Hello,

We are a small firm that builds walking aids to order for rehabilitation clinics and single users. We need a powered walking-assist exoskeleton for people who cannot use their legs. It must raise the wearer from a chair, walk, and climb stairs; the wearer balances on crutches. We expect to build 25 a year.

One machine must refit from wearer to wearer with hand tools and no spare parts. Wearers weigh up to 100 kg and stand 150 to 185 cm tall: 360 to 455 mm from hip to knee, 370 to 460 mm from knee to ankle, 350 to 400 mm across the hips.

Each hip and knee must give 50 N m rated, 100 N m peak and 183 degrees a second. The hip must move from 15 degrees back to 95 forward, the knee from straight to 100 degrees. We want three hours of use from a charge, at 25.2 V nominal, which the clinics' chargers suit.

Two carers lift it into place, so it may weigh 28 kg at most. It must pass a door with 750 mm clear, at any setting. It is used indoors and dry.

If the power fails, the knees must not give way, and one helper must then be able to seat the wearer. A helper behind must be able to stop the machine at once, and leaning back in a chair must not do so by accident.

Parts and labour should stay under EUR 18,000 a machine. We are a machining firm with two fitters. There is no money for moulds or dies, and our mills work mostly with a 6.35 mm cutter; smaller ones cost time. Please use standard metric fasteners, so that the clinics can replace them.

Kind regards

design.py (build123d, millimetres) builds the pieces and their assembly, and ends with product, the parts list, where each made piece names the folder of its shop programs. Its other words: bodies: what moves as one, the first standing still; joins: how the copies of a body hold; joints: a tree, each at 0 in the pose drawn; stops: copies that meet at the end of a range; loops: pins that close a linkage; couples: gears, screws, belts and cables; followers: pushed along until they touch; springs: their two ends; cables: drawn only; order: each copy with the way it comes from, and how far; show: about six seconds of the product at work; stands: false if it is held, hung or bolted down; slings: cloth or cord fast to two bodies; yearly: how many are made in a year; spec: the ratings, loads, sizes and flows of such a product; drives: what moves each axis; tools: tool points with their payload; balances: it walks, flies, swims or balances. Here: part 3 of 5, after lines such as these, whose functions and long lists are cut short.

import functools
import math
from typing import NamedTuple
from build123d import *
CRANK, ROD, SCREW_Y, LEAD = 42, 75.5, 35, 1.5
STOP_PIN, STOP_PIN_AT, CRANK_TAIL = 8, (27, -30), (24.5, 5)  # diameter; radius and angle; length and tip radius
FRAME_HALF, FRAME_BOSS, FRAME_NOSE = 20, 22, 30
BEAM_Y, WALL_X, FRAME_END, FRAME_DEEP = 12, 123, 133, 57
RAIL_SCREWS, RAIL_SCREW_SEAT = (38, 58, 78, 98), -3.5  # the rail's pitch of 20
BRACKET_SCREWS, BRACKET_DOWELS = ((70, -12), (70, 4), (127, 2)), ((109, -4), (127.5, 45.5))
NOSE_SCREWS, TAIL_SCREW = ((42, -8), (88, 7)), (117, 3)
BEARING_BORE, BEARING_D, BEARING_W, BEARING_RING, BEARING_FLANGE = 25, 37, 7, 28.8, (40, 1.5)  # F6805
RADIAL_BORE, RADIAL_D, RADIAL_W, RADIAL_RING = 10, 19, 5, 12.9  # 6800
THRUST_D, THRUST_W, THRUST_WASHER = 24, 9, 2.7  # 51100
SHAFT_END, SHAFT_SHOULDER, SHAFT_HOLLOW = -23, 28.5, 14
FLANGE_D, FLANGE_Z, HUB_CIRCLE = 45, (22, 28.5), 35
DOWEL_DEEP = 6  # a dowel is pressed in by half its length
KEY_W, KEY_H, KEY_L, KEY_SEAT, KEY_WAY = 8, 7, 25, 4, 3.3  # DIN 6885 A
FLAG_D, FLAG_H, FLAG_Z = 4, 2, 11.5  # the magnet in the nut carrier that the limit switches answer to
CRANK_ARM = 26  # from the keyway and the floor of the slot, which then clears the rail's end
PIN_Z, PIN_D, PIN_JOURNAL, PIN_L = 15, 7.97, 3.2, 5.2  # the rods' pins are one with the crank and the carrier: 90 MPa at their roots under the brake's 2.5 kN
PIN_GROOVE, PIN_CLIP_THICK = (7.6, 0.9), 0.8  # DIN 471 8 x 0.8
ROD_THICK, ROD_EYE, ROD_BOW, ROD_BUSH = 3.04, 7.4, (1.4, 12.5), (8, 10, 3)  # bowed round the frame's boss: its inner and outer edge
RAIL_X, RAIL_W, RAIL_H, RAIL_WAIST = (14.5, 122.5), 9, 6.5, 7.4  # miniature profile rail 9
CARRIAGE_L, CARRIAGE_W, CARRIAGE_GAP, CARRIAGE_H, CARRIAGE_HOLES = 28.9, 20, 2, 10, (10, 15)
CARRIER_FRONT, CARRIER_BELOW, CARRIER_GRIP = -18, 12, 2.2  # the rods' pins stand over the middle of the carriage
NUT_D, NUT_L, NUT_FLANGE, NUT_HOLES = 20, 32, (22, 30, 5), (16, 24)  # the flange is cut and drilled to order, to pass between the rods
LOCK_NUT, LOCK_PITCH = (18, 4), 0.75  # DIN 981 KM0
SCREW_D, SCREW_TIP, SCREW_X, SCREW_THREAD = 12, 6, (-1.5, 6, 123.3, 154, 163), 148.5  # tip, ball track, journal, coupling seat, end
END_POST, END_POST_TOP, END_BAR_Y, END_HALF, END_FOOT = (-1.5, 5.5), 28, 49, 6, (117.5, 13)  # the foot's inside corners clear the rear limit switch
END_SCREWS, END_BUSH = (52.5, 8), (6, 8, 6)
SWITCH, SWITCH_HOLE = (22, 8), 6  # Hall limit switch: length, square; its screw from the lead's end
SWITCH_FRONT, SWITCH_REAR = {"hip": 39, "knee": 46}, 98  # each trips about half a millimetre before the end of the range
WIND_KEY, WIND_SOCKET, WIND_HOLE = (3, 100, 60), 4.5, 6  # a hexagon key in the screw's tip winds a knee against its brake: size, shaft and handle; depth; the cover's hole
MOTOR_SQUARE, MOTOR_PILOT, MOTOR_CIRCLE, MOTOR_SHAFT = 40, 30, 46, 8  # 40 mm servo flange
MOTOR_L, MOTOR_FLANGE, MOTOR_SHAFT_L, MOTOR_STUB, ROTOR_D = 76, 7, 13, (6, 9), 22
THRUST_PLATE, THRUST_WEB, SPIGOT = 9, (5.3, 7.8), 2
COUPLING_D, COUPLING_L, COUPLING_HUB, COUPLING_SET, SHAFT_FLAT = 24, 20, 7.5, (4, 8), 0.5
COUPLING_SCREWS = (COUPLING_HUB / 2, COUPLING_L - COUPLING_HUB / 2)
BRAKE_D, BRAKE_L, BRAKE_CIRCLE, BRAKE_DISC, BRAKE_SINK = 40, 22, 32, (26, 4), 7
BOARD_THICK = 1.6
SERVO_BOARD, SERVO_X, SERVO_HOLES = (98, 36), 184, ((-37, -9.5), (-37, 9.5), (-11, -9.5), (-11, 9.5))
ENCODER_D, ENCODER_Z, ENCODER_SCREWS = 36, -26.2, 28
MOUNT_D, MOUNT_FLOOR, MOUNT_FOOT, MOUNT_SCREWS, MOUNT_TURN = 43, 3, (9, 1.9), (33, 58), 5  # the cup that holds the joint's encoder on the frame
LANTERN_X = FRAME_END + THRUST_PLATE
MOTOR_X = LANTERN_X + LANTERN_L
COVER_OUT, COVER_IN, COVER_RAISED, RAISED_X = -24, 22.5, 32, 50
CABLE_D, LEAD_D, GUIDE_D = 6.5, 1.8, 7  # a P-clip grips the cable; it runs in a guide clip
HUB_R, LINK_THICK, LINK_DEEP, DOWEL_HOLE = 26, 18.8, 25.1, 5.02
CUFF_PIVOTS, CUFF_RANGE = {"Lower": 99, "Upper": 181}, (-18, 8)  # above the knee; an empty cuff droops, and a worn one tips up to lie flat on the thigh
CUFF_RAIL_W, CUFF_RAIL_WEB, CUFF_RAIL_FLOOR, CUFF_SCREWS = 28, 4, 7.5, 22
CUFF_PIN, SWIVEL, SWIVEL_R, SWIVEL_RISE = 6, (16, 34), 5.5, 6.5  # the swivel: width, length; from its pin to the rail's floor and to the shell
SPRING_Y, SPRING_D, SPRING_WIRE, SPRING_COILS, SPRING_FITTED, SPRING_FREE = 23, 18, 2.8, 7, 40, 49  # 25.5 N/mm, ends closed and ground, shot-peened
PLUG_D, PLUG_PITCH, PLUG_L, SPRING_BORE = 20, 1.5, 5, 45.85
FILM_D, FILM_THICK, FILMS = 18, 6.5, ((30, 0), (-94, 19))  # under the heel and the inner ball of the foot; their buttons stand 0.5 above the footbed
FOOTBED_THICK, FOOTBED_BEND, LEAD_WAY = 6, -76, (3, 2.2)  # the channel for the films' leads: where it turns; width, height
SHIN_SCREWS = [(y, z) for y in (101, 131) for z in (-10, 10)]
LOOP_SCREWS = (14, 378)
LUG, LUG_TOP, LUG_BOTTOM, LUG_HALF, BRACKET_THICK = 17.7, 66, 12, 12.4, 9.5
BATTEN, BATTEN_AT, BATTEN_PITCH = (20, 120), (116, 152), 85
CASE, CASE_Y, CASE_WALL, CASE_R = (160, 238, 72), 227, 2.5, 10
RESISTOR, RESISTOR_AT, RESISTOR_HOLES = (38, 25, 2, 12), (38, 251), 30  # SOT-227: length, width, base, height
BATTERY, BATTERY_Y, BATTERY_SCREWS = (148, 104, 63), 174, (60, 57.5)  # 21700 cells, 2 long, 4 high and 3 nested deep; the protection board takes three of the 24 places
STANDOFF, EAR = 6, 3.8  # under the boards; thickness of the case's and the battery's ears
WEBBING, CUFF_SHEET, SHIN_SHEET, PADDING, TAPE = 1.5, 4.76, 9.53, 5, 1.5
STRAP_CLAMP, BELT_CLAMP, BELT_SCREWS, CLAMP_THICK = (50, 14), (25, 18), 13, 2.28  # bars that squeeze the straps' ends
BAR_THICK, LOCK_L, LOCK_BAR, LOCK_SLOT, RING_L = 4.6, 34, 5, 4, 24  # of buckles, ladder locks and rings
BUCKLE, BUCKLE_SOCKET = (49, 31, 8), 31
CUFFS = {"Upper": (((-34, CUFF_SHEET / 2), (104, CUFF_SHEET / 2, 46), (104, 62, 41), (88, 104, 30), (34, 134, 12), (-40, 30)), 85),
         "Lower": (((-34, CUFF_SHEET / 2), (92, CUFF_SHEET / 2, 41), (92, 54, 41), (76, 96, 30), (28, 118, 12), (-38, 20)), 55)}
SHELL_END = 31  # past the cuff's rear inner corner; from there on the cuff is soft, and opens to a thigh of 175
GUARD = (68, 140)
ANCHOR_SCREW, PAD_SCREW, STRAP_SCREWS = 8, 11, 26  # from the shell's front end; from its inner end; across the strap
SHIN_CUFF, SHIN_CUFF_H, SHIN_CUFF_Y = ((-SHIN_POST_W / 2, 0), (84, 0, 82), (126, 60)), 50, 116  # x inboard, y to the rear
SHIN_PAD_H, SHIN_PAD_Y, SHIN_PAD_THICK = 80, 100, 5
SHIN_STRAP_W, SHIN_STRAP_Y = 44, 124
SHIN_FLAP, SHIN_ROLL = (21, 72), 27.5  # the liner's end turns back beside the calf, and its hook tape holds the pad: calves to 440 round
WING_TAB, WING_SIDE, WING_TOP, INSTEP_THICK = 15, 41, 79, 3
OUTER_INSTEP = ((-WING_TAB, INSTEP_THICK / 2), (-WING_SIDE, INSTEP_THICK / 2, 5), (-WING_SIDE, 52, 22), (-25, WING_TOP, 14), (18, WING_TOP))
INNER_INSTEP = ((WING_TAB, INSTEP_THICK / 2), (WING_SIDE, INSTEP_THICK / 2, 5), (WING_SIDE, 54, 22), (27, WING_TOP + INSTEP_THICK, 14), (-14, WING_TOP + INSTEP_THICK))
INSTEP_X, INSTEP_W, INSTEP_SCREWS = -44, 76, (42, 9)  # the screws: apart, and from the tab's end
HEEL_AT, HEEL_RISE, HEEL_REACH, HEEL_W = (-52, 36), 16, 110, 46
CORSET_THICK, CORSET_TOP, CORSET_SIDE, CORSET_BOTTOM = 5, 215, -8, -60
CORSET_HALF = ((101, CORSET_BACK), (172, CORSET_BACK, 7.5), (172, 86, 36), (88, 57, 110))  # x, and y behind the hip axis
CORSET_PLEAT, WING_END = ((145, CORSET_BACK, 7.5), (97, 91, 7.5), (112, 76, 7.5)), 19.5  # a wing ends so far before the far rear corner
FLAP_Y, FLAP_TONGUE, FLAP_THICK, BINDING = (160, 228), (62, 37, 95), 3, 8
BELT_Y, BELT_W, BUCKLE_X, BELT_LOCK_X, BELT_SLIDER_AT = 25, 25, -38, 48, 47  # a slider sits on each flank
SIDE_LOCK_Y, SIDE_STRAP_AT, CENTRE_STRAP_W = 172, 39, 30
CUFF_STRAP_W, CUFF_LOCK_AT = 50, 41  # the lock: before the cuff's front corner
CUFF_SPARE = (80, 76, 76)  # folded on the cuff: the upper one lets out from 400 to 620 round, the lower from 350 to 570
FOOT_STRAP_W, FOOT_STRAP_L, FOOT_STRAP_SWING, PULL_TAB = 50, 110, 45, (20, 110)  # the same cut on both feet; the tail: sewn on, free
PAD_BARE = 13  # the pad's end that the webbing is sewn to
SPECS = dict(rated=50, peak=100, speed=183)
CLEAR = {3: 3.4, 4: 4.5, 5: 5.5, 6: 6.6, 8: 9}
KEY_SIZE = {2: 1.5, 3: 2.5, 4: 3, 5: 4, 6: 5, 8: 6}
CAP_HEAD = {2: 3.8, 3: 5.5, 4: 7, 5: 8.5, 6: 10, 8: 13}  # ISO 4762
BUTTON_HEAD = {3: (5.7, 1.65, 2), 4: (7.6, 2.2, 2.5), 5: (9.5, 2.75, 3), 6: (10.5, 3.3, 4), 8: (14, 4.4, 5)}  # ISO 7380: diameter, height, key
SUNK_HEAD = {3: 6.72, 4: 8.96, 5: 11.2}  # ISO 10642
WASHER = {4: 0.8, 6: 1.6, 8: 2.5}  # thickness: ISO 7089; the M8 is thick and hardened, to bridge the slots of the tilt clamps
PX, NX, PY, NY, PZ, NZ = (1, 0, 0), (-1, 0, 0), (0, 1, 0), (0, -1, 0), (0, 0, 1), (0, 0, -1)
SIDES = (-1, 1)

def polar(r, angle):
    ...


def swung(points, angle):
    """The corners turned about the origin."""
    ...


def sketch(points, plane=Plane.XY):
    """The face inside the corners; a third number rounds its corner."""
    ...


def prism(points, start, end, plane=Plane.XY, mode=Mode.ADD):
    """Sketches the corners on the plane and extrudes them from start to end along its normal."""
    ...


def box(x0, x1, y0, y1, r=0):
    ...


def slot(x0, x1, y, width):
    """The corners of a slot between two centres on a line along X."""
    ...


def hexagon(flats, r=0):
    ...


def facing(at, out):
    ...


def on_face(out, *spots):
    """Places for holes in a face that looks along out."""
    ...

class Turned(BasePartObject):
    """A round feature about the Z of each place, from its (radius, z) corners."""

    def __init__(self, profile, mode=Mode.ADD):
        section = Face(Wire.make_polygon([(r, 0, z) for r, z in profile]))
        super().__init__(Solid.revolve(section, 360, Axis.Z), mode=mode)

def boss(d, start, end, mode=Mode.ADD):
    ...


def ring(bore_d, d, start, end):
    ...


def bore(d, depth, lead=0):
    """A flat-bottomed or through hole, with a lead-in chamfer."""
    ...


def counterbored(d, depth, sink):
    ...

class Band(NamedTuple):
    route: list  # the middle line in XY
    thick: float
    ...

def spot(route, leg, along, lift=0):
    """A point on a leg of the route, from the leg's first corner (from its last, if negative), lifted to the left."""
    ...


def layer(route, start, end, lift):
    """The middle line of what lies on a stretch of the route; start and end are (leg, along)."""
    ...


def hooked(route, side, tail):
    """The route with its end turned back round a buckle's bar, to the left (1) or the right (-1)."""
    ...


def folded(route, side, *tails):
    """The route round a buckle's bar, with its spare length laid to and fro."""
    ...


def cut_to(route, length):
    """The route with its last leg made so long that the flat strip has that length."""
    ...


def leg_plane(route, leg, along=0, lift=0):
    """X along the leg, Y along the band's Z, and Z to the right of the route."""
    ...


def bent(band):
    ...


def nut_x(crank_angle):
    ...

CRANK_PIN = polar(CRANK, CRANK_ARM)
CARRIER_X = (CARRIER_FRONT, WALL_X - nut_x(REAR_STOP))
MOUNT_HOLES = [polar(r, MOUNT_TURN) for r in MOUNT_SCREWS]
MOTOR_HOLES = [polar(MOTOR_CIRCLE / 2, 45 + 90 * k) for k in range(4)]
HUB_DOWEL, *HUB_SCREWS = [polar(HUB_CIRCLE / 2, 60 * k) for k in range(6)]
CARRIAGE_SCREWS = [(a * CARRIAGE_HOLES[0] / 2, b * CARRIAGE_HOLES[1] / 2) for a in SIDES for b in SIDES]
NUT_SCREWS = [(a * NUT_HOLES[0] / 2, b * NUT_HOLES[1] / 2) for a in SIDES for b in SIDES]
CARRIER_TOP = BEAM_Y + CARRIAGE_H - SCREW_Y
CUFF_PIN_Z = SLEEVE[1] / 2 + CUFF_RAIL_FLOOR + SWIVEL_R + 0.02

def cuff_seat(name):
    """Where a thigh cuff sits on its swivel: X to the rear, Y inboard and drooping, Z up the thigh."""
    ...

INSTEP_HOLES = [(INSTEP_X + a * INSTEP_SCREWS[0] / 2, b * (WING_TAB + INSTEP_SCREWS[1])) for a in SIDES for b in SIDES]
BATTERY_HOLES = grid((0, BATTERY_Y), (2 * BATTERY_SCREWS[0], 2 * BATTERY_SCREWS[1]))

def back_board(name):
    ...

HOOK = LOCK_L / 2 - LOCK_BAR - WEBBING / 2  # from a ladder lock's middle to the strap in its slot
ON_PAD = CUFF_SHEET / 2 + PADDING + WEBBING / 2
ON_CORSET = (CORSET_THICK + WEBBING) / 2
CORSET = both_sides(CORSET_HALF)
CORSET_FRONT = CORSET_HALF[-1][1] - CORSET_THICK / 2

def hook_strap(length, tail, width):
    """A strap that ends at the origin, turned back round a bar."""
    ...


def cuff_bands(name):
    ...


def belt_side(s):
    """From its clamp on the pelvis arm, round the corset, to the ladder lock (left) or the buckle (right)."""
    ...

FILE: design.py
def back_bands():
    wide, narrow, tip = FLAP_TONGUE
    tongue = [(-wide, FLAP_Y[0], 10), (-narrow, tip, 22), (narrow, tip, 22), (wide, FLAP_Y[0], 10)]
    hem = [(-2 * wide, FLAP_Y[0]), *tongue, (2 * wide, FLAP_Y[0])]
    flap = lambda lift: layer(CORSET, (2, SIDE_STRAP_AT + 16), (4, -SIDE_STRAP_AT - 16), lift)
    heights = [(CORSET_SIDE, CORSET_TOP)] * 6 + [(CORSET_BOTTOM, CORSET_TOP)] * 2 + [(CORSET_SIDE, CORSET_TOP)] * 2
    reach = BATTEN_AT[0] - CORSET_HALF[0][0]
    clamps = lambda leg, along: tuple((leg, along, BATTEN_AT[1] + s * BATTEN_PITCH / 2, CLEAR[4]) for s in SIDES)
    root, under = [CORSET[0], *CORSET_PLEAT], layer(CORSET, (1, 0), (5, -WING_END), -CORSET_THICK - TAPE)
    outer = [*root, *CORSET[1:6], spot(CORSET, 5, -WING_END)]
    tucked = [(-x, *rest) for x, *rest in (*root, (*under[0], CORSET[1][2]), *under[1:])]
    plug, lock, over = BUCKLE_X + BUCKLE[0] - BUCKLE_SOCKET - 3.2 - WEBBING / 2, BELT_LOCK_X - HOOK, CORSET_FRONT - BAR_THICK - 1.5 * WEBBING
    middle = hooked(hooked([(lock, over), (plug, over)], -1, 8)[::-1], 1, 20)
    loop = [(WEBBING / 2, 371), (WEBBING / 2, 411)]
    loop = [*hooked(loop, -1, 13)[:-1], (BAR_THICK + 1.5 * WEBBING, 399, 8), (1.5 * WEBBING, 387, 8), (1.5 * WEBBING, 371)]
    eyes = tuple((leg, along * (LOOP_SCREWS[1] - 371), s * LOOP_SCREWS[0], CLEAR[4]) for leg, along in ((0, 1), (4, -1)) for s in SIDES)
    return {"Outer wing": Band(outer, CORSET_THICK, heights, 6, clamps(0, reach)),
            "Inner wing": Band(tucked, CORSET_THICK, heights, 6, clamps(0, reach)),
            "Corset hem": Band(layer(CORSET, (2, -24), (4, 24), (CORSET_THICK + FLAP_THICK) / 2), FLAP_THICK, [(CORSET_BOTTOM, CORSET_BOTTOM + 16)] * 4, 3),
            "Flap": Band(flap((CORSET_THICK + FLAP_THICK) / 2), FLAP_THICK, [FLAP_Y] * 4, 4, shapes={1: (tongue, [])}),
            "Flap binding": Band(flap(ON_CORSET + FLAP_THICK), WEBBING, [(FLAP_Y[0], FLAP_Y[0] + BINDING)] * 4, 3, shapes={1: (tongue, layer(hem, (0, 0), (4, -1), BINDING)[1:-1])}),
            "Centre strap": Band([(CORSET_BOTTOM + 16.5, 0), (tip - 0.5, 0)], WEBBING, CENTRE_STRAP_W),
            "Belt left": belt_side(1), "Belt right": belt_side(-1), "Belt middle": Band(middle, WEBBING, BELT_W),
            "Upper side strap": hook_strap(CORSET_TOP - SIDE_LOCK_Y - HOOK, 28, BELT_W),
            "Lower side strap": hook_strap(SIDE_LOCK_Y - HOOK - BELT_Y - BELT_W / 2 - 1, 70, BELT_W),
            "Belt end": Band([(0, 0), (46, 0, 40), (97, 16, 80), (178, 16)], WEBBING, [(-12.5, 12.5)] * 3 + [(-6, 6)]),
            "Hang loop": Band(loop, WEBBING, 50, holes=eyes)}


RING_HOOK = RING_L / 2 - LOCK_BAR - WEBBING / 2
ON_INSTEP = INNER_INSTEP[-1][1] + (INSTEP_THICK + WEBBING) / 2
ON_RING = ON_INSTEP + BAR_THICK + 1.5 * WEBBING + PADDING / 2
HEEL_SIDE = WING_SIDE + INSTEP_THICK


def leg_bands():
    on_shin, lift = (SHIN_SHEET + PADDING) / 2, SHIN_SHEET / 2 + PADDING + SHIN_PAD_THICK / 2
    rolled = [*layer(SHIN_CUFF, (0, 46), (1, 76), lift)[:-1], (*spot(SHIN_CUFF, 1, 76, lift), 15), (SHIN_ROLL, 76, 14), (SHIN_ROLL, 25, 12), (70, 27, 14), (103, 58, 7.5), (44, 62, 8), (44, 39)]
    tab = tuple((0, INSTEP_SCREWS[1], s * INSTEP_SCREWS[0] / 2, CLEAR[4]) for s in SIDES)
    sewn = (INSTEP_THICK + WEBBING) / 2
    (x0, y0), (x1, y1) = (spot(OUTER_INSTEP, 2, along, sewn) for along in (8, 20))
    root = [(x0, y0), (x0 + (x1 - x0) * (ON_INSTEP - y0) / (y1 - y0), ON_INSTEP, 16), (-RING_HOOK, ON_INSTEP)]
    beside = -HEEL_SIDE - INSTEP_THICK / 2 - TAPE - PADDING / 2
    low = -CUFFS["Upper"][1] / 2
    return {**cuff_bands("Upper"), **cuff_bands("Lower"), "Cuff strap": Band(folded([(-46, 0), (0, 0)], -1, *CUFF_SPARE), WEBBING, CUFF_STRAP_W),
            "Thigh guard": Band([(low, 0), (low + GUARD[1], 0)], PADDING, GUARD[0], GUARD[0] / 2 - 1),
            "Cuff tail": Band([(0, 0), (34, 0, 40), (60, 10, 40), (88, 6)], WEBBING, 20),
            "Shin shell": Band(list(SHIN_CUFF), SHIN_SHEET, SHIN_CUFF_H, 6, tuple((0, z - SHIN_CUFF[0][0], y - SHIN_CUFF_Y, CLEAR[6]) for y, z in SHIN_SCREWS)),
            "Shin liner": Band([SHIN_FLAP, (SHIN_FLAP[0], on_shin, 8), *layer(SHIN_CUFF, (0, 0), (1, 74), on_shin)[1:]], PADDING, SHIN_CUFF_H + 8, 10),
            "Shin strap": Band([(18, -on_shin), (104, -on_shin, 60), (154, 24, 12), (140, 52, 10), (118, 36)], PADDING, SHIN_STRAP_W, 10),
            "Shin pad": Band(rolled, SHIN_PAD_THICK, SHIN_PAD_H, 8),
            "Outer instep wing": Band(list(OUTER_INSTEP), INSTEP_THICK, INSTEP_W, 6, tab),
            "Inner instep wing": Band(list(INNER_INSTEP), INSTEP_THICK, INSTEP_W, 6, tab),
            "Heel band": Band([(-HEEL_SIDE, 0), (-HEEL_SIDE, HEEL_REACH, 38), (HEEL_SIDE + TAPE, HEEL_REACH, 38), (HEEL_SIDE + TAPE, 0)], INSTEP_THICK, HEEL_W, 10),
            "Ring anchor": Band(hooked(layer(INNER_INSTEP, (2, 7), (3, INNER_INSTEP[-1][0] - RING_HOOK), -sewn), -1, 14), WEBBING, CUFF_STRAP_W),
            "Foot strap": Band(hooked(root, 1, 22), WEBBING, CUFF_STRAP_W),
            "Foot strap closed": Band(cut_to([(-11, ON_RING), (-38, ON_RING, 12), (beside, 62, 30), (beside, 0)], FOOT_STRAP_L), PADDING, FOOT_STRAP_W, 6),
            "Foot strap open": Band(cut_to([(-6, 0), (44, 0, 18), (68, -32, 30), (132, -66)], FOOT_STRAP_L), PADDING, FOOT_STRAP_W, 6),
            "Foot strap tail": Band([(-PULL_TAB[0], 0), (PULL_TAB[1], 0)], WEBBING, BELT_W, 3)}


BANDS = {**back_bands(), **leg_bands()}
# Bought hook tape, as it lies on what it is sewn to
CORSET_TAPE = Band(cut_to(layer(CORSET, (1, WING_END + 1), (2, -1), -(CORSET_THICK + TAPE) / 2), 50), TAPE, 200, 2)
PAD_TAPES = {state: Band(layer(BANDS[f"Foot strap {state}"].route, (0, PAD_BARE), (2, -1), s * (PADDING + TAPE) / 2), TAPE, FOOT_STRAP_W, 2) for state, s in (("closed", 1), ("open", -1))}


def make_outer_wing():
    return bent(BANDS["Outer wing"])


def make_inner_wing():
    return bent(BANDS["Inner wing"])


def make_corset_hem():
    return bent(BANDS["Corset hem"])


def make_flap():
    return bent(BANDS["Flap"])


def make_flap_binding():
    return bent(BANDS["Flap binding"])


def make_centre_strap():
    return bent(BANDS["Centre strap"])


def make_belt_left():
    return bent(BANDS["Belt left"])


def make_belt_right():
    return bent(BANDS["Belt right"])


def make_belt_middle():
    return bent(BANDS["Belt middle"])


def make_upper_side_strap():
    return bent(BANDS["Upper side strap"])


def make_lower_side_strap():
    return bent(BANDS["Lower side strap"])


def make_belt_end():
    return bent(BANDS["Belt end"])


def make_hang_loop():
    return bent(BANDS["Hang loop"])


def make_upper_cuff_shell():
    return bent(BANDS["Upper cuff shell"])


def make_upper_cuff_liner():
    return bent(BANDS["Upper cuff liner"])


def make_upper_cuff_pad():
    return bent(BANDS["Upper cuff pad"])


def make_upper_cuff_anchor():
    return bent(BANDS["Upper cuff anchor"])


def make_lower_cuff_shell():
    return bent(BANDS["Lower cuff shell"])


def make_lower_cuff_liner():
    return bent(BANDS["Lower cuff liner"])


def make_lower_cuff_pad():
    return bent(BANDS["Lower cuff pad"])


def make_lower_cuff_anchor():
    return bent(BANDS["Lower cuff anchor"])


def make_cuff_strap():
    return bent(BANDS["Cuff strap"])


def make_thigh_guard():
    return bent(BANDS["Thigh guard"])


def make_cuff_tail():
    return bent(BANDS["Cuff tail"])


def make_shin_shell():
    return bent(BANDS["Shin shell"])


def make_shin_liner():
    return bent(BANDS["Shin liner"])


def make_shin_strap():
    return bent(BANDS["Shin strap"])


def make_shin_pad():
    return bent(BANDS["Shin pad"])


def make_outer_instep_wing():
    return bent(BANDS["Outer instep wing"])


def make_inner_instep_wing():
    return bent(BANDS["Inner instep wing"])


def make_ring_anchor():
    return bent(BANDS["Ring anchor"])


def make_foot_strap():
    return bent(BANDS["Foot strap"])


def make_heel_band():
    return bent(BANDS["Heel band"])


def make_foot_strap_closed():
    return bent(BANDS["Foot strap closed"])


def make_foot_strap_open():
    return bent(BANDS["Foot strap open"])


def make_foot_strap_tail():
    return bent(BANDS["Foot strap tail"])


# ================================================================ Bought parts
def shank_of(d, length):
    Turned([(0, 0), (d / 2, 0), (d / 2, 0.1 * d - length), (0.4 * d, -length), (0, -length)])


@functools.cache
def make_cap_screw(d, length):
    r = CAP_HEAD[d] / 2
    with BuildPart() as screw:
        Turned([(0, 0), (r, 0), (r, 0.9 * d), (0.9 * r, d), (0, d)])
        shank_of(d, length)
        prism(hexagon(KEY_SIZE[d]), 0.45 * d, d, mode=Mode.SUBTRACT)
    return screw.part


@functools.cache
def make_button_screw(d, length):
    across, high, key = BUTTON_HEAD[d]
    with BuildPart() as screw:
        with BuildSketch(Plane.XZ):
            with BuildLine():
                Polyline((0.23 * across, high), (0, high), (0, 0), (across / 2, 0), (across / 2, 0.15 * high))
                RadiusArc((across / 2, 0.15 * high), (0.23 * across, high), -0.65 * across)
            make_face()
        revolve(axis=Axis.Z)
        shank_of(d, length)
        prism(hexagon(key), 0.4 * high, high, mode=Mode.SUBTRACT)
    return screw.part


def make_set_screw(d, length):
    with BuildPart() as screw:
        shank_of(d, length)
        prism(hexagon(d / 2), -0.6 * d, 0, mode=Mode.SUBTRACT)
    return screw.part


def make_sunk_screw(d, length):
    r = SUNK_HEAD[d] / 2
    with BuildPart() as screw:
        Turned([(0, 0), (r, 0), (d / 2, d / 2 - r), (0, d / 2 - r)])
        shank_of(d, length)
        prism(hexagon(BUTTON_HEAD[d][2]), -0.45 * d, 0, mode=Mode.SUBTRACT)
    return screw.part


def make_nut(d, flats, high):
    with BuildPart() as nut:
        prism(hexagon(flats), 0, high)
        Turned([(d / 2, 0), (flats / 2, 0), (0.58 * flats, 0.06 * flats), (0.58 * flats, high - 0.06 * flats), (flats / 2, high), (d / 2, high)], Mode.INTERSECT)
    return nut.part


def make_lock_nut():
    d, high = LOCK_NUT
    with BuildPart() as nut:
        ring(RADIAL_BORE, d, 0, high)
        for k in range(4):
            prism(swung(box(d / 2 - 2, d, -1.5, 1.5), 90 * k), 0, high, mode=Mode.SUBTRACT)
    return nut.part


def make_tube(bore_d, d, length):
    with BuildPart() as tube:
        ring(bore_d, d, 0, length)
    return tube.part


def make_pin(d, length, lead=0.1):
    with BuildPart() as pin:
        boss(d, 0, length)
        chamfer(pin.edges().filter_by(GeomType.CIRCLE), lead * min(d, length))
    return pin.part


def make_joint_bearing_outer():
    with BuildPart() as outer:
        ring(BEARING_RING, BEARING_D, 0, BEARING_W)
        ring(BEARING_RING, BEARING_FLANGE[0], BEARING_W - BEARING_FLANGE[1], BEARING_W)
    return outer.part


def make_thrust_housing_washer():
    """With its balls and cage."""
    with BuildPart() as washer:
        ring(RADIAL_BORE + 1, THRUST_D, 0, THRUST_WASHER)
        ring(RADIAL_BORE + 2, THRUST_D - 2, THRUST_WASHER, THRUST_W - THRUST_WASHER)
    return washer.part


def make_circlip(groove, thick, back, lug, hole):
    """back: its width opposite the gap; lug: the ears' height; hole: in each, for the pliers."""
    r = groove / 2
    with BuildPart() as clip:
        with BuildSketch():
            with Locations((0.25 * back, 0)):
                Circle(r + 0.75 * back)
            add(sketch(box(-r - lug, -0.8 * r, -2.75 * hole, 2.75 * hole, hole)))
            Circle(r, mode=Mode.SUBTRACT)
            add(sketch(box(-2 * groove, 0, -hole / 2, hole / 2)), mode=Mode.SUBTRACT)
            with Locations(*((-r - lug / 2, s * 1.6 * hole) for s in SIDES)):
                Circle(hole / 2, mode=Mode.SUBTRACT)
        extrude(amount=thick)
    return clip.part


def make_key():
    with BuildPart() as key:
        prism(slot((KEY_W - KEY_L) / 2, (KEY_L - KEY_W) / 2, 0, KEY_W), 0, KEY_H)
    return key.part


def rail_section(play):
    wide, waist = RAIL_W / 2 + play, RAIL_WAIST / 2 + play
    half = [(0, wide), (3.4 + play, wide), (4.2, waist), (4.8, waist), (5.6 - play, wide), (RAIL_H + play, wide)]
    return [*half, *((y, -z) for y, z in reversed(half))]


def make_rail():
    with BuildPart() as rail:
        prism(rail_section(0), *RAIL_X, Plane.YZ)
        with on_face(NY, *((x, 0, 0) for x in RAIL_SCREWS)):
            bore(3, 5.5)
    return rail.part


def make_carriage():
    with BuildPart() as carriage:
        prism(box(CARRIAGE_GAP, CARRIAGE_H, -CARRIAGE_W / 2, CARRIAGE_W / 2), -CARRIAGE_L / 2, CARRIAGE_L / 2, Plane.YZ)
        prism(rail_section(0.03), -CARRIAGE_L, CARRIAGE_L, Plane.YZ, Mode.SUBTRACT)
        with on_face(PY, *((x, CARRIAGE_H, z) for x, z in CARRIAGE_SCREWS)):
            bore(3, 3.5)
    return carriage.part


def make_ball_screw():
    tip, track, journal, seat, end = SCREW_X
    with BuildPart() as screw:
        boss(SCREW_TIP - 0.03, tip, track)
        boss(SCREW_D, track, journal)
        boss(RADIAL_BORE, journal, seat)
        boss(SCREW_TIP, seat, end)
        prism(box(-3, 3, SCREW_TIP / 2 - SHAFT_FLAT, 4), seat + 1, end, mode=Mode.SUBTRACT)
        prism(hexagon(WIND_KEY[0] + 0.05), tip, tip + WIND_SOCKET, mode=Mode.SUBTRACT)
    return screw.part


def make_ball_nut():
    high, wide, thick = NUT_FLANGE
    with BuildPart() as nut:
        prism(box(-wide / 2, wide / 2, -high / 2, high / 2, 3), -thick, 0)
        boss(NUT_D, 0, NUT_L)
        boss(SCREW_D + 0.06, -thick, NUT_L, Mode.SUBTRACT)
        with on_face(PZ, *((z, y, 0) for y, z in NUT_SCREWS)):
            bore(CLEAR[3], thick)
    return nut.part


def make_coupling():
    """Two clamp hubs with their screws; the jaws and the spider between them are drawn as one body."""
    r = COUPLING_D / 2
    with BuildPart() as coupling:
        boss(COUPLING_D, 0, COUPLING_L)
        boss(SCREW_TIP, 0, COUPLING_L, Mode.SUBTRACT)
        boss(MOTOR_SHAFT, COUPLING_L / 2, COUPLING_L, Mode.SUBTRACT)
        for z in COUPLING_SCREWS:
            prism(box(0, r, -0.4, 0.4), z - COUPLING_HUB / 2, z + COUPLING_HUB / 2, mode=Mode.SUBTRACT)
            with on_face(PY, (0, r, z)):
                bore(COUPLING_SET[0], r)
            with on_face(PY, (r - 4.5, r, z)):
                bore(4.8, r - 3.5)
                boss(4.5, 3.5 - r, 6 - r)
                boss(2.5, -r - 1, 3.5 - r)
    return coupling.part


def make_motor_stator():
    half = MOTOR_SQUARE / 2
    with BuildPart() as motor:
        prism(box(-half, half, -half, half, 2), 0, MOTOR_L)
        boss(MOTOR_PILOT, -2.5, 0)
        for x, y in MOTOR_HOLES:  # flutes for the screws and their key
            prism(box(math.copysign(half - 8, x), math.copysign(half + 6, x), math.copysign(half - 8, y), math.copysign(half + 6, y), 4), MOTOR_FLANGE, MOTOR_L, mode=Mode.SUBTRACT)
        with on_face(PZ, *((x, y, MOTOR_FLANGE) for x, y in MOTOR_HOLES)):
            bore(CLEAR[4], MOTOR_FLANGE)
        boss(MOTOR_SHAFT + 0.06, -2.5, 10, Mode.SUBTRACT)
        boss(ROTOR_D + 0.6, 10, MOTOR_L - 16, Mode.SUBTRACT)
        boss(MOTOR_STUB[0] + 0.06, 10, MOTOR_L, Mode.SUBTRACT)
        with on_face(PZ, *((s * BRAKE_CIRCLE / 2, 0, MOTOR_L) for s in SIDES)):
            bore(3, 7)
    return motor.part


def make_motor_rotor():
    stub, out = MOTOR_STUB
    with BuildPart() as rotor:
        boss(MOTOR_SHAFT, -MOTOR_SHAFT_L, 10.1)
        boss(ROTOR_D, 10.1, MOTOR_L - 16.1)
        boss(stub, 10.1, MOTOR_L + out)
        prism(box(-4, 4, MOTOR_SHAFT / 2 - SHAFT_FLAT, 5), -MOTOR_SHAFT_L, -4, mode=Mode.SUBTRACT)
        prism(box(-4, 4, stub / 2 - SHAFT_FLAT, 5), MOTOR_L + 1, MOTOR_L + out, mode=Mode.SUBTRACT)
    return rotor.part


def make_brake_body():
    with BuildPart() as brake:
        ring(MOTOR_STUB[0] + 2, BRAKE_D, 0, BRAKE_L)
        boss(BRAKE_DISC[0] + 0.6, 1.9, BRAKE_DISC[1] + 2.1, Mode.SUBTRACT)
        with on_face(PZ, *((s * BRAKE_CIRCLE / 2, 0, BRAKE_L) for s in SIDES)):
            counterbored(3, BRAKE_L, BRAKE_SINK)
    return brake.part


def make_brake_disc():
    r = MOTOR_STUB[0] / 2
    with BuildPart() as disc:
        ring(2 * r + 0.02, BRAKE_DISC[0], 2, BRAKE_DISC[1] + 2)
        prism(box(-r, r, r - SHAFT_FLAT + 0.01, r + 1), 2, BRAKE_DISC[1] + 2)
    return disc.part


def make_encoder():
    with BuildPart() as encoder:
        boss(ENCODER_D, 0, 1)
        prism(box(-2.5, 2.5, -2.2, 2.2), 1, 2.1)
        with on_face(PZ, *((0, s * ENCODER_SCREWS / 2, 1) for s in SIDES)):
            bore(2.4, 1)
    return encoder.part


def make_limit_switch():
    long, square = SWITCH
    with BuildPart() as switch:
        prism(box(-SWITCH_HOLE, long - SWITCH_HOLE, -square / 2, square / 2, 0.5), 0, square)
        with on_face(PZ, (0, 0, square)):
            counterbored(3, square, 3)
    return switch.part


def make_spring_plug():
    with BuildPart() as plug:
        Turned([(0, 0), (PLUG_D / 2, 0), (PLUG_D / 2, 0.6 - PLUG_L), (PLUG_D / 2 - 0.6, -PLUG_L), (0, -PLUG_L)])
        prism(hexagon(10), -4, 0, mode=Mode.SUBTRACT)
    return plug.part


def make_ankle_spring():
    return make_tube(SPRING_D - 2 * SPRING_WIRE, SPRING_D, SPRING_FITTED)


P_CLIP = (11.5, 1.2, 10)  # from the screw to the cable, thickness, width


def make_p_clip(bore_d):
    """The screw stands at the origin; the cable runs along Y."""
    reach, thick, wide = P_CLIP
    r = bore_d / 2
    with BuildPart() as clip:
        with on_face(PY, (reach, 0, r + thick)):
            ring(2 * r, 2 * (r + thick), -wide / 2, wide / 2)
        prism([(-5, -wide / 2, 4), (reach - r + 0.3, -wide / 2), (reach - r + 0.3, wide / 2), (-5, wide / 2, 4)], 0, 2 * thick)
        with on_face(PZ, (0, 0, 2 * thick)):
            bore(4.4, 2 * thick)
    return clip.part


def strap_bar(x0, x1, width, lift=0.0):
    prism(box(x0, x1, lift, lift + BAR_THICK, WEBBING), -width / 2 - 1, width / 2 + 1, Plane.XZ)


def make_ladder_lock(width):
    with BuildPart() as lock:
        for s in SIDES:
            prism(box(-LOCK_L / 2, LOCK_L / 2, s * (width / 2 + 0.5), s * (width / 2 + 3), 1), 0, BAR_THICK + WEBBING)
            strap_bar(s * (LOCK_L / 2 - LOCK_BAR), s * LOCK_L / 2, width)
        strap_bar(LOCK_BAR + LOCK_SLOT - LOCK_L / 2 + 3, LOCK_L / 2 - LOCK_BAR - LOCK_SLOT - 3, width)
    return lock.part


def make_strap_ring():
    half = CUFF_STRAP_W / 2
    with BuildPart() as loop:
        for s in SIDES:
            prism(box(-RING_L / 2, RING_L / 2, s * (half + 0.5), s * (half + 4), 1), 0, BAR_THICK)
            strap_bar(s * (RING_L / 2 - LOCK_BAR), s * RING_L / 2, CUFF_STRAP_W)
    return loop.part


def make_hook_tape(wide, long):
    with BuildPart() as tape:
        prism(box(-long / 2, long / 2, -wide / 2, wide / 2, 2), 0, TAPE)
    return tape.part


def buckle_half(end):
    """From the joint to one end of the buckle: body, cheeks, and the bar that the strap goes round."""
    _, wide, thick = BUCKLE
    s = math.copysign(1, end)
    with BuildPart() as half:
        prism(box(0, end, -wide / 2, wide / 2, 2.5), 0, thick)
        prism(box(end - s * 6.7, end, -BELT_W / 2 - 0.5, BELT_W / 2 + 0.5), 0, thick, mode=Mode.SUBTRACT)
        strap_bar(end - s * 3.2, end, BELT_W, WEBBING)
    return half.part


def make_buckle_socket():
    with BuildPart() as socket:
        add(buckle_half(-BUCKLE_SOCKET))
        with Locations((-13, 19), (-13, -19)):
            boss(15, 0, BUCKLE[2], Mode.SUBTRACT)
        prism(box(-22, 0, -13, 13), 1.4, BUCKLE[2] - 1.4, mode=Mode.SUBTRACT)
    return socket.part


def make_buckle_plug():
    with BuildPart() as plug:
        add(buckle_half(BUCKLE[0] - BUCKLE_SOCKET))
        for s in SIDES:
            prism([(1, s * 10), (1, s * 12.8), (-9.2, s * 12.8), (-10.5, s * 15.3), (-15, s * 15), (-21, s * 7.5), (-19, s * 6), (-13, s * 10)], 1.6, BUCKLE[2] - 1.6)
    return plug.part


def make_battery():
    wide, high, deep = BATTERY
    with BuildPart() as battery:
        prism(box(-wide / 2, wide / 2, -high / 2, high / 2, 5), 0, deep)
        for s in SIDES:
            prism(box(s * BATTERY_SCREWS[0] - 7, s * BATTERY_SCREWS[0] + 7, -BATTERY_SCREWS[1] - 4.5, BATTERY_SCREWS[1] + 4.5, 4), 0, EAR)
        with on_face(PZ, *((x, y - BATTERY_Y, EAR) for x, y in BATTERY_HOLES)):
            bore(CLEAR[4], EAR)
    return battery.part


def make_computer():
    with BuildPart() as computer:
        add(back_board("Computer"))
        prism(box(-12, 3, -7.5, 7.5), BOARD_THICK, BOARD_THICK + 1.5)
        prism(box(-24, 24, 9, 14), BOARD_THICK, BOARD_THICK + 8)
    return computer.part


def make_winding_key():
    flats, long, handle = WIND_KEY
    with BuildPart() as key:
        prism(swung(hexagon(flats), 30), -long, 0, Plane.YZ)
        boss(flats + 1.5, -handle / 2, handle / 2)
    return key.part


def make_gland():
    with BuildPart() as gland:
        Turned([(0, -8), (6, -8), (6, 5.5), (8.35, 5.5), (8.35, 16.5), (6, 22), (0, 22)])
        prism(hexagon(15), 0, 3.5)
        boss(CABLE_D + 0.1, -8, 22, Mode.SUBTRACT)
    return gland.part


def make_stop_body():
    with BuildPart() as body:
        boss(20, 0, 5)
        boss(16, -12, 0)
        prism(box(-6, 6, -5, 5), -34, -12)
        boss(10.1, -4, 5, Mode.SUBTRACT)
    return body.part


def make_stop_head():
    with BuildPart() as head:
        Turned([(0, 0), (5, 0), (5, 13), (15, 13), (15, 22), (11, 26), (0, 27)])
    return head.part


def make_start_button():
    with BuildPart() as button:
        Turned([(0, -16), (5, -16), (5, -9), (6, -9), (6, 0), (8.5, 0), (8.5, 2), (4.5, 3), (4.5, 4.5), (0, 4.5)])
    return button.part


def make_brake_resistor():
    long, wide, base, high = RESISTOR
    with BuildPart() as resistor:
        prism(box(-long / 2, long / 2, -wide / 2, wide / 2, 3), 0, base)
        prism(box(-10, 10, -wide / 2, wide / 2, 1), base, high)
        with on_face(PZ, *((s * RESISTOR_HOLES / 2, 0, base) for s in SIDES)):
            bore(CLEAR[4], base)
    return resistor.part


def make_main_switch():
    with BuildPart() as switch:
        prism(box(-10.5, 10.5, -7.5, 7.5), 0, 2)
        prism(box(-9.5, 9.5, -6.35, 6.35), -11, 0)
        prism(box(-3.9, 3.9, -2.4, 2.4), -17.1, -11)
        prism([(-8.3, 2), (8.3, 2), (8.3, 5.1), (-8.3, 3.1)], -5, 5, Plane.XZ)
    return switch.part


def make_charge_socket():
    with BuildPart() as socket:
        boss(19, -CASE_WALL - 2.5, -CASE_WALL)
        boss(16, -CASE_WALL, 9)
        boss(12, -CASE_WALL - 7, -CASE_WALL - 2.5)
        boss(12.6, 8, 9, Mode.SUBTRACT)
        with Locations((3, 0), (-3, 0)):  # the live contacts are sunk
            boss(2.2, 0, 9, Mode.SUBTRACT)
    return socket.part


# ================================================================ Layout
# Screws in the drives, hubs and feet, and all set screws, go in with medium thread locker.
# The settings' clamps are tightened to 6 N m (M5), 11 N m (M6) and 40 N m (M8, class 12.9), their faces dry; the shin knob's M8 by its key to 12 N m,
# at which the arm's two faces hold 3 kN.
COPIES, BODIES = {}, {"back": []}
JOINS, JOINTS, LOOPS, COUPLES, FOLLOWERS, STOPS, DRIVES, SPRINGS, SLINGS, CABLES = ([] for _ in range(10))


def listed(vector):
    return [round(v, 9) + 0.0 for v in vector]


class Frame(NamedTuple):
    """A place on a link. What is laid out on it for the left side is reflected by flip for the right."""
    body: str
    at: Location
    flip: tuple = (1, 1, 1)

    @property
    def hand(self):
        return math.prod(self.flip)

    def reflected(self, vector):
        return Vector(*(f * v for f, v in zip(self.flip, vector)))

    def located(self, where, across):
        """across: the axis of the piece that the reflection turns round, since the piece is symmetric in it or has its own right hand."""
        plane = where if isinstance(where, Plane) else Plane(where)
        x, z = (self.reflected(way) * (self.hand if across == name else 1) for name, way in (("X", plane.x_dir), ("Z", plane.z_dir)))
        return self.at * Location(Plane(self.reflected(plane.origin), x, z))

    def on(self, where, body=None):
        return Frame(body or self.body, self.located(where, "X" if self.flip[0] < 0 else "Z"), self.flip)

    def of(self, body):
        return self._replace(body=body)

    def point(self, *at):
        return listed((self.at * Pos(self.reflected(at))).position)

    def way(self, way):
        return listed((self.at * Pos(self.reflected(way).normalized())).position - self.at.position)

    def axis(self, way):
        return [self.hand * v + 0.0 for v in self.way(way)]

    def put(self, piece, where=Location(), across="Z"):
        COPIES.setdefault(piece, []).append(self.located(where, across))
        BODIES.setdefault(self.body, []).append(name := f"{piece}-{len(COPIES[piece])}")
        return name

    def step(self, steps, names, way, travel=70):
        """Adds a step to the order of assembly: the copies come from that way; a word in its place says how a strap goes in."""
        how = {} if way is None else {"in_place": way} if isinstance(way, str) else {"from": self.way(way), "travel": travel}
        steps.append({"put": list(names), **how})

    def fit(self, steps, piece, where=Location(), way=None, travel=70, across="Z"):
        self.step(steps, [name := self.put(piece, where, across)], way, travel)
        return name

    def screws(self, steps, piece, out, *spots, travel=70):
        """Round parts that stand on a face which looks along out."""
        self.step(steps, names := [self.put(piece, facing(at, out), "Y") for at in spots], out, travel)
        return names

    def washered(self, steps, piece, out, *spots, travel=70):
        d = int(piece.split("M")[1].split("x")[0])
        self.screws(steps, f"Washer M{d}", out, *spots, travel=travel)
        self.screws(steps, piece, out, *(Vector(at) + Vector(out) * WASHER[d] for at in spots), travel=travel)

    def group(self, steps, name, inner, way, travel=70):
        steps.append({"group": name, "steps": inner})
        self.step(steps, ["@" + name], way, travel)

    def joint(self, name, kind, moves, at, axis, travel=None, now=0, **more):
        span = {"range": [round(v - now, 3) for v in travel]} if travel else {}
        JOINTS.append({"name": name, "type": kind, "on": self.body, "moves": moves, "at": self.point(*at), "axis": self.axis(axis) if kind == "hinge" else self.way(axis), **span, **more})


def join(kind, *pairs):
    JOINS.extend([a, b, kind] for a, b in pairs)


def looped(*pairs):
    """A strap round a buckle's bar."""
    join("sew", *pairs)  # a short end is stitched back on itself; a long one is gripped by the ladder lock and can be let out


def stop(joint, at, a, b):
    STOPS.append({"joint": joint, "at": at, "between": [a, b]})


def on_screw(x, out=1):
    """A round part on the ball screw's axis, its Z toward the motor (1) or the joint (-1)."""
    return Plane(origin=(x, SCREW_Y, 0), x_dir=(0, 0, -out), z_dir=(out, 0, 0))

def lay_drive(name, drive, output, angle):
    """One drive without its covers. drive: the housing's frame; output: the body that its shaft carries; angle: of the crank's arm."""
    kind, x, steps = name.split()[1], nut_x(angle), []
    crank, spindle = drive.on(Rot(0, 0, angle - CRANK_ARM), output), drive.of(f"{name} screw")
    slide = drive.on(Pos(x, SCREW_Y, 0), f"{name} nut")
    frame = drive.fit(steps, "Drive frame")
    if kind == "hip":
        join("press", *((dowel, frame) for dowel in drive.screws(steps, "Dowel 5x12", PZ, *((x, y, FRAME_HALF - DOWEL_DEEP) for x, y in BRACKET_DOWELS))))

    drive.step(steps, [drive.put("Rail", Pos(0, BEAM_Y, 0)), slide.put("Carriage", Pos(0, BEAM_Y - SCREW_Y, 0))], PY)
    # The rail's screws are reached from the frame's back: they stay snug until the nut has been run from end to end, which lines the rail up with the screw
    drive.screws(steps, "Cap screw M3x20", NY, *((at, RAIL_SCREW_SEAT, 0) for at in RAIL_SCREWS))
    carrier = slide.fit(steps, "Nut carrier", way=PY)
    join("glue", (*slide.screws(steps, "Limit magnet", PY, (0, CARRIER_BELOW - FLAG_H, -FLAG_Z)), carrier))
    slide.screws(steps, "Button screw M3x5", PY, *((a, CARRIER_TOP + CARRIER_GRIP, z) for a, z in CARRIAGE_SCREWS))
    screw, nut = spindle.put("Ball screw", on_screw(0), "X"), drive.of(slide.body).put("Ball nut", on_screw(x + CARRIER_X[0]), "X")
    drive.step(steps, [screw, nut], NX, 230)
    slide.screws(steps, "Cap screw M3x10", NX, *((CARRIER_X[0] - NUT_FLANGE[2], y, z) for y, z in NUT_SCREWS), travel=150)
    inner = []
    bracket = drive.fit(inner, "End bracket")
    join("press", (drive.fit(inner, "End bush", on_screw(END_POST[1] - END_BUSH[2]), NX, across="X"), bracket))
    drive.group(steps, f"{name} end bracket", inner, NX, 170)
    drive.screws(steps, "Cap screw M3x12", PX, *((FRAME_END - 4, END_SCREWS[0], s * END_SCREWS[1]) for s in SIDES))
    middle = (END_BAR_Y + FRAME_DEEP) / 2
    for at, way in ((SWITCH_FRONT[kind], NX), (SWITCH_REAR, PX)):
        drive.fit(steps, "Limit switch", Plane(origin=(at, middle, -END_HALF), x_dir=way, z_dir=NZ), NZ, across="Y")
        drive.screws(steps, "Cap screw M3x12", NZ, (at, middle, 3 - END_HALF - SWITCH[1]))

    # The screw's fixed end: radial bearing, sleeve, a thrust bearing each side of the plate, lock nut
    at = SCREW_X[2]
    drive.step(steps, rings := [drive.put("Screw bearing outer", on_screw(at), "X"), spindle.put("Screw bearing inner", on_screw(at), "X")], PX)
    join("glue", (rings[0], frame))
    spindle.fit(steps, "Axle sleeve", on_screw(at + RADIAL_W), PX, across="X")
    for out, web in zip(SIDES, THRUST_WEB):
        seat = FRAME_END + web
        drive.step(steps, [drive.put("Thrust housing washer", on_screw(seat, out), "X"), spindle.put("Thrust shaft washer", on_screw(seat + out * (THRUST_W - THRUST_WASHER), out), "X")], PX)
        if out < 0:
            drive.fit(steps, "Thrust plate", on_screw(FRAME_END), PX, across="X")
    spindle.fit(steps, "Lock nut", on_screw(FRAME_END + THRUST_WEB[1] + THRUST_W), PX, across="X")
    spindle.fit(steps, "Coupling", on_screw(SCREW_X[3]), PX, across="X")
    drive.fit(steps, "Motor bracket", on_screw(LANTERN_X), PX, across="X")
    motor = [drive.put("Motor stator", on_screw(MOTOR_X), "X"), spindle.put("Motor rotor", on_screw(MOTOR_X), "X")]
    drive.step(steps, motor, PX)
    drive.screws(steps, "Cap screw M4x60", PX, *((MOTOR_X + MOTOR_FLANGE, SCREW_Y + y, z) for y, z in MOTOR_HOLES), travel=150)
    spindle.screws(steps, "Set screw M4x8", PY, *((SCREW_X[3] + z, SCREW_Y + d / 2 - SHAFT_FLAT + COUPLING_SET[1], 0) for z, d in zip(COUPLING_SCREWS, (SCREW_TIP, MOTOR_SHAFT))))

    # The joint: crank, shaft with its key and bearings, push rods
    stop_ring = drive.fit(steps, "Knee stop", Pos(*polar(*STOP_PIN_AT)), NX, 100) if kind == "knee" else None
    stop_pin, = drive.screws(steps, "Stop pin", PZ, (*polar(*STOP_PIN_AT), -FRAME_HALF))
    join("press", (stop_pin, frame))
    if stop_ring:
        join("glue", (stop_ring, stop_pin))
    lever = crank.put("Crank")
    drive.step(steps, [lever], (-1, 0.12, 0), 100)
    inner, seat = [], FRAME_HALF - BEARING_W
    shaft = crank.fit(inner, "Joint shaft", across="Y")
    # The dowel goes into the bare shaft, with a sleeve anvil under the flange; the bearings' press tools then bear on the flange inside the dowel's circle
    join("press", (*crank.screws(inner, "Dowel 5x12", PZ, (*HUB_DOWEL, FLANGE_Z[1] - DOWEL_DEEP)), shaft))
    holder = crank.fit(inner, "Magnet holder", Pos(0, 0, SHAFT_END), NZ, across="Y")
    join("glue", (holder, shaft), (crank.fit(inner, "Encoder magnet", Pos(0, 0, SHAFT_END), NZ, across="Y"), holder))
    for s, order in ((1, inner), (-1, steps)):
        rings = [drive.put("Joint bearing outer", facing((0, 0, s * seat), (0, 0, s)), "Y"), crank.put("Joint bearing inner", facing((0, 0, s * seat), (0, 0, s)), "Y")]
        drive.step(order, rings, NZ)
        join("press", (rings[0], frame), (rings[1], shaft))
        if s > 0:
            crank.fit(inner, "Key", Plane(origin=(BEARING_BORE / 2 - KEY_SEAT, 0, 0), x_dir=PZ, z_dir=PX), PX, across="X")
            drive.group(steps, f"{name} shaft", inner, PZ)
    join("snap", (crank.fit(steps, "Circlip", facing((0, 0, -FRAME_HALF), NZ), NZ, across="Y"), shaft))
    pin_at = polar(CRANK, angle)
    for s, word in ((-1, "outer"), (1, "inner")):
        out, z = (0, 0, s), s * (PIN_Z + PIN_JOURNAL / 2)
        rod = drive.on(Pos(*pin_at, z) * Rot(0, 0, math.degrees(math.asin((SCREW_Y - pin_at[1]) / ROD))), f"{name} {word} rod")
        inner = []
        link = rod.fit(inner, "Push rod")
        rod.step(inner, bushes := [rod.put("Rod bush", Pos(at, 0, -ROD_BUSH[2] / 2), "Y") for at in (0, ROD)], out)
        join("press", *((bush, link) for bush in bushes))
        rod.group(steps, rod.body, inner, out)
        for holder, part, (a, b), lugs in ((crank, lever, CRANK_PIN, polar(-1, CRANK_ARM)), (slide, carrier, (0, 0), (1, 0))):
            seat = Plane(origin=(a, b, s * (PIN_Z + PIN_JOURNAL + PIN_GROOVE[1] - PIN_CLIP_THICK)), x_dir=(*lugs, 0), z_dir=out)
            join("snap", (holder.fit(steps, "Rod circlip", seat, out, across="Y"), part))
        crank.joint(rod.body, "hinge", rod.body, (*CRANK_PIN, z), PZ)
        LOOPS.append({"between": [rod.body, slide.body], "at": slide.point(0, 0, z), "axis": slide.axis(PZ)})

    sensor, inner = drive.on(Rot(0, 0, MOUNT_TURN)), []
    sensor.fit(inner, "Encoder mount", Plane(origin=(0, 0, -FRAME_HALF), x_dir=PX, z_dir=NZ), across="Y")
    sensor.fit(inner, "Joint encoder", Pos(0, 0, ENCODER_Z), PZ, across="X")
    sensor.screws(inner, "Cap screw M2x4", PZ, *((0, s * ENCODER_SCREWS / 2, ENCODER_Z + 1) for s in SIDES))
    sensor.group(steps, f"{name} encoder", inner, NZ)
    drive.screws(steps, "Sunk screw M3x8", NZ, *((x, y, -FRAME_HALF - MOUNT_FOOT[1]) for x, y in MOUNT_HOLES))

    drive.fit(steps, "Servo board", Plane(origin=(SERVO_X, BEAM_Y, 0), x_dir=PX, z_dir=NY), NY, across="Y")
    drive.screws(steps, "Button screw M3x6", NY, *((SERVO_X + a, BEAM_Y - BOARD_THICK, z) for a, z in SERVO_HOLES))
    if kind == "knee":
        at = MOTOR_X + MOTOR_L
        drive.step(steps, [drive.put("Brake body", on_screw(at), "X"), spindle.put("Brake disc", on_screw(at), "X")], PX)
        drive.screws(steps, "Cap screw M3x20", PX, *((at + BRAKE_L - BRAKE_SINK, SCREW_Y, s * BRAKE_CIRCLE / 2) for s in SIDES))

    drive.joint(slide.body, "slide", slide.body, (x, BEAM_Y + RAIL_H / 2, 0), PX)
    drive.joint(spindle.body, "hinge", spindle.body, (WALL_X, SCREW_Y, 0), (drive.hand, 0, 0))
    COUPLES.append({"follows": spindle.body, "drive": slide.body, "ratio": -360 / LEAD, "between": [screw, nut], "unit": True})
    DRIVES.append({"joint": name, "by": motor, **SPECS, "brake": kind == "knee"})
    return steps


def lay_covers(name, drive, steps):
    """Every plug goes on while the servo board lies open. The tail comes last, and slides along the cables that pass through it."""
    side, kind = name.split()
    raised = BRACKET_THICK * (kind == "hip")
    drive.fit(steps, f"{kind.capitalize()} nose {side}", way=PZ)
    drive.fit(steps, f"Joint cap {side}", way=NZ)
    drive.fit(steps, f"{kind.capitalize()} tail {side}", way=PX, travel=200)
    drive.screws(steps, "Button screw M3x8", NZ, *((x, y, -COVER_IN) for x, y in (*NOSE_SCREWS, TAIL_SCREW)))
    drive.screws(steps, "Button screw M3x8", PZ, (*NOSE_SCREWS[0], COVER_IN), *((x, y, COVER_IN + raised) for x, y in (NOSE_SCREWS[1], TAIL_SCREW)))


def lay_hub(link, piece, crank_angle, steps):
    """A link on its drive's flange, clocked by the flange's dowel."""
    name = link.fit(steps, piece, way=PZ, travel=40)
    link.screws(steps, "Cap screw M5x16", PZ, *((x, y, LINK_THICK / 2 - 5) for x, y in swung(HUB_SCREWS, crank_angle - CRANK_ARM)), travel=40)
    return name


def clamp_strap(cuff, steps, screw, face):
    """A bar and two screws, across a strap's end."""
    out = tuple(face.z_dir)
    cuff.fit(steps, "Strap clamp", Plane(origin=face.origin, x_dir=PZ, z_dir=out), out, 20, across="Y")
    cuff.screws(steps, screw, out, *(face.offset(CLAMP_THICK).origin + Vector(0, 0, s * STRAP_SCREWS / 2) for s in SIDES), travel=20)


def hook_tape(frame, steps, on, at, along, out, size="25x50"):
    """A piece of hook tape, sewn to a copy."""
    join("sew", (frame.fit(steps, f"Hook tape {size}", Plane(origin=at, x_dir=along, z_dir=out), out, 10, across="Y"), on))


def lay_binding(side, shoe, sole, steps):
    """shoe: on the sole plate, with X to the rear along the shoe's middle line and Z inboard."""
    arch = shoe.on(Plane(origin=(INSTEP_X, 0, 0), x_dir=PZ, z_dir=PX))
    outer_wing, inner_wing = arch.fit(steps, "Outer instep wing", way=PY, travel=100), arch.fit(steps, "Inner instep wing", way=PZ, travel=100)
    shoe.fit(steps, f"Footbed {side}", Plane(origin=(0, 0, 0), x_dir=PX, z_dir=NY), PX, 200)
    shoe.screws(steps, "Sunk screw M4x10", NY, *((x, -FOOTBED_THICK, z) for x, z in INSTEP_HOLES), travel=20)
    join("glue", *((film, sole) for film in shoe.screws(steps, "Force film", NY, *((x, 0, z) for x, z in FILMS), travel=20)))

    # The heel band is sewn to the outer wing, and set for the shoe's length on the inner wing's tape
    c, s = polar(1, HEEL_RISE)
    heel = shoe.on(Plane(origin=(HEEL_AT[0], -HEEL_AT[1], 0), x_dir=PZ, z_dir=(s, c, 0)))
    hook_tape(arch, steps, inner_wing, (WING_SIDE + INSTEP_THICK / 2, HEEL_AT[1] - 3, 12), PZ, PX)
    band = heel.fit(steps, "Heel band", way=PY, travel=120)

    # The strap goes from the outer wing through the ring on the inner one, and back over itself
    loop = arch.fit(steps, "Strap ring", Plane(origin=(0, ON_INSTEP + WEBBING / 2, 0), x_dir=PX, z_dir=PY), PY, across="Y")
    anchor, strap = (arch.fit(steps, piece, way="threaded") for piece in ("Ring anchor", "Foot strap"))
    join("sew", (band, outer_wing), (anchor, inner_wing), (strap, outer_wing), (anchor, loop))
    if side == "left":
        lay, state, turned = arch, "closed", -1
    else:
        c, s = polar(1, FOOT_STRAP_SWING)
        lay, state, turned = arch.on(Plane(origin=(-WING_SIDE / 2, ON_RING, 0), x_dir=(-s, 0, -c), z_dir=(c, 0, -s))), "open", 1
    end = leg_plane(BANDS[f"Foot strap {state}"].route, 2, -1e-9 if turned > 0 else -PULL_TAB[0], turned * (PADDING + WEBBING) / 2)
    lining, pad = (lay.fit(steps, f"{piece} {state}", way="threaded") for piece in ("Pad hook tape", "Foot strap"))
    end = lay.on(Plane(origin=end.origin, x_dir=end.x_dir * turned, z_dir=PZ))
    tail = end.fit(steps, "Foot strap tail", way="threaded")
    join("sew", (pad, strap), (lining, pad), (tail, pad))
    hook_tape(end, steps, tail, (PULL_TAB[1] / 2, -WEBBING / 2, 0), PX, NY, "25x110")


def lay_cuffs(side, rail, forks, steps):
    for name, (route, high) in CUFFS.items():
        cuff, inner = rail.on(cuff_seat(name), f"{side} {name.lower()} cuff"), []
        swivel = cuff.fit(inner, "Cuff swivel", across="X")
        shell = cuff.fit(inner, f"{name} cuff shell", way=PY)
        cuff.screws(inner, "Sunk screw M5x12", PY, *((0, CUFF_SHEET, s * CUFF_SCREWS / 2) for s in SIDES), travel=30)
        liner, pad = (cuff.fit(inner, f"{name} cuff {part}", way=PZ, travel=110) for part in ("liner", "pad"))
        clamp_strap(cuff, inner, "Button screw M4x12", leg_plane(route, 2, SHELL_END - PAD_SCREW, -CUFF_SHEET / 2 - PADDING))
        front = leg_plane(route, 4, -CUFF_LOCK_AT, -ON_PAD)
        lock = cuff.fit(inner, "Ladder lock 50", front.offset(WEBBING / 2), tuple(front.z_dir), across="Y")
        strap = cuff.fit(inner, "Cuff strap", Plane(origin=front.origin - front.x_dir * HOOK, x_dir=front.x_dir, z_dir=PZ), "threaded")
        anchor = cuff.fit(inner, f"{name} cuff anchor", way="threaded")
        clamp_strap(cuff, inner, "Button screw M4x8", leg_plane(route, 0, ANCHOR_SCREW, -CUFF_SHEET / 2 - WEBBING))
        join("glue", (liner, shell))
        join("sew", (strap, pad))
        looped((anchor, lock), (strap, lock))
        if name == "Upper":
            join("glue", (cuff.fit(inner, "Thigh guard", Plane(origin=(0, CUFF_SHEET + PADDING / 2, 0), x_dir=PZ, z_dir=NX), PZ, 150), shell))
        else:  # the tab that the strap is pulled tight by
            end = BANDS["Cuff strap"].route[-1]
            tip = front.from_local_coords((end[0] - HOOK + 30, 0, WEBBING - end[1]))
            join("sew", (cuff.fit(inner, "Cuff tail", Plane(origin=tip, x_dir=NZ, z_dir=front.x_dir), NZ), strap))
        cuff.group(steps, cuff.body, inner, PY)
        join("press", (*cuff.screws(steps, "Cuff pin", PX, (-CUFF_RAIL_W / 2, -SWIVEL_RISE, 0), travel=40), swivel))
        swing = CUFF_RANGE[1] - CUFF_RANGE[0]
        under = {"after": {f"{side} upper cuff": swing}} if name == "Lower" else {}  # the thigh lifts both together
        rail.joint(cuff.body, "hinge", cuff.body, (0, -CUFF_PIVOTS[name], CUFF_PIN_Z), PX, CUFF_RANGE, CUFF_RANGE[0], **under)
        for end in (0, swing):
            stop(cuff.body, end, swivel, forks)
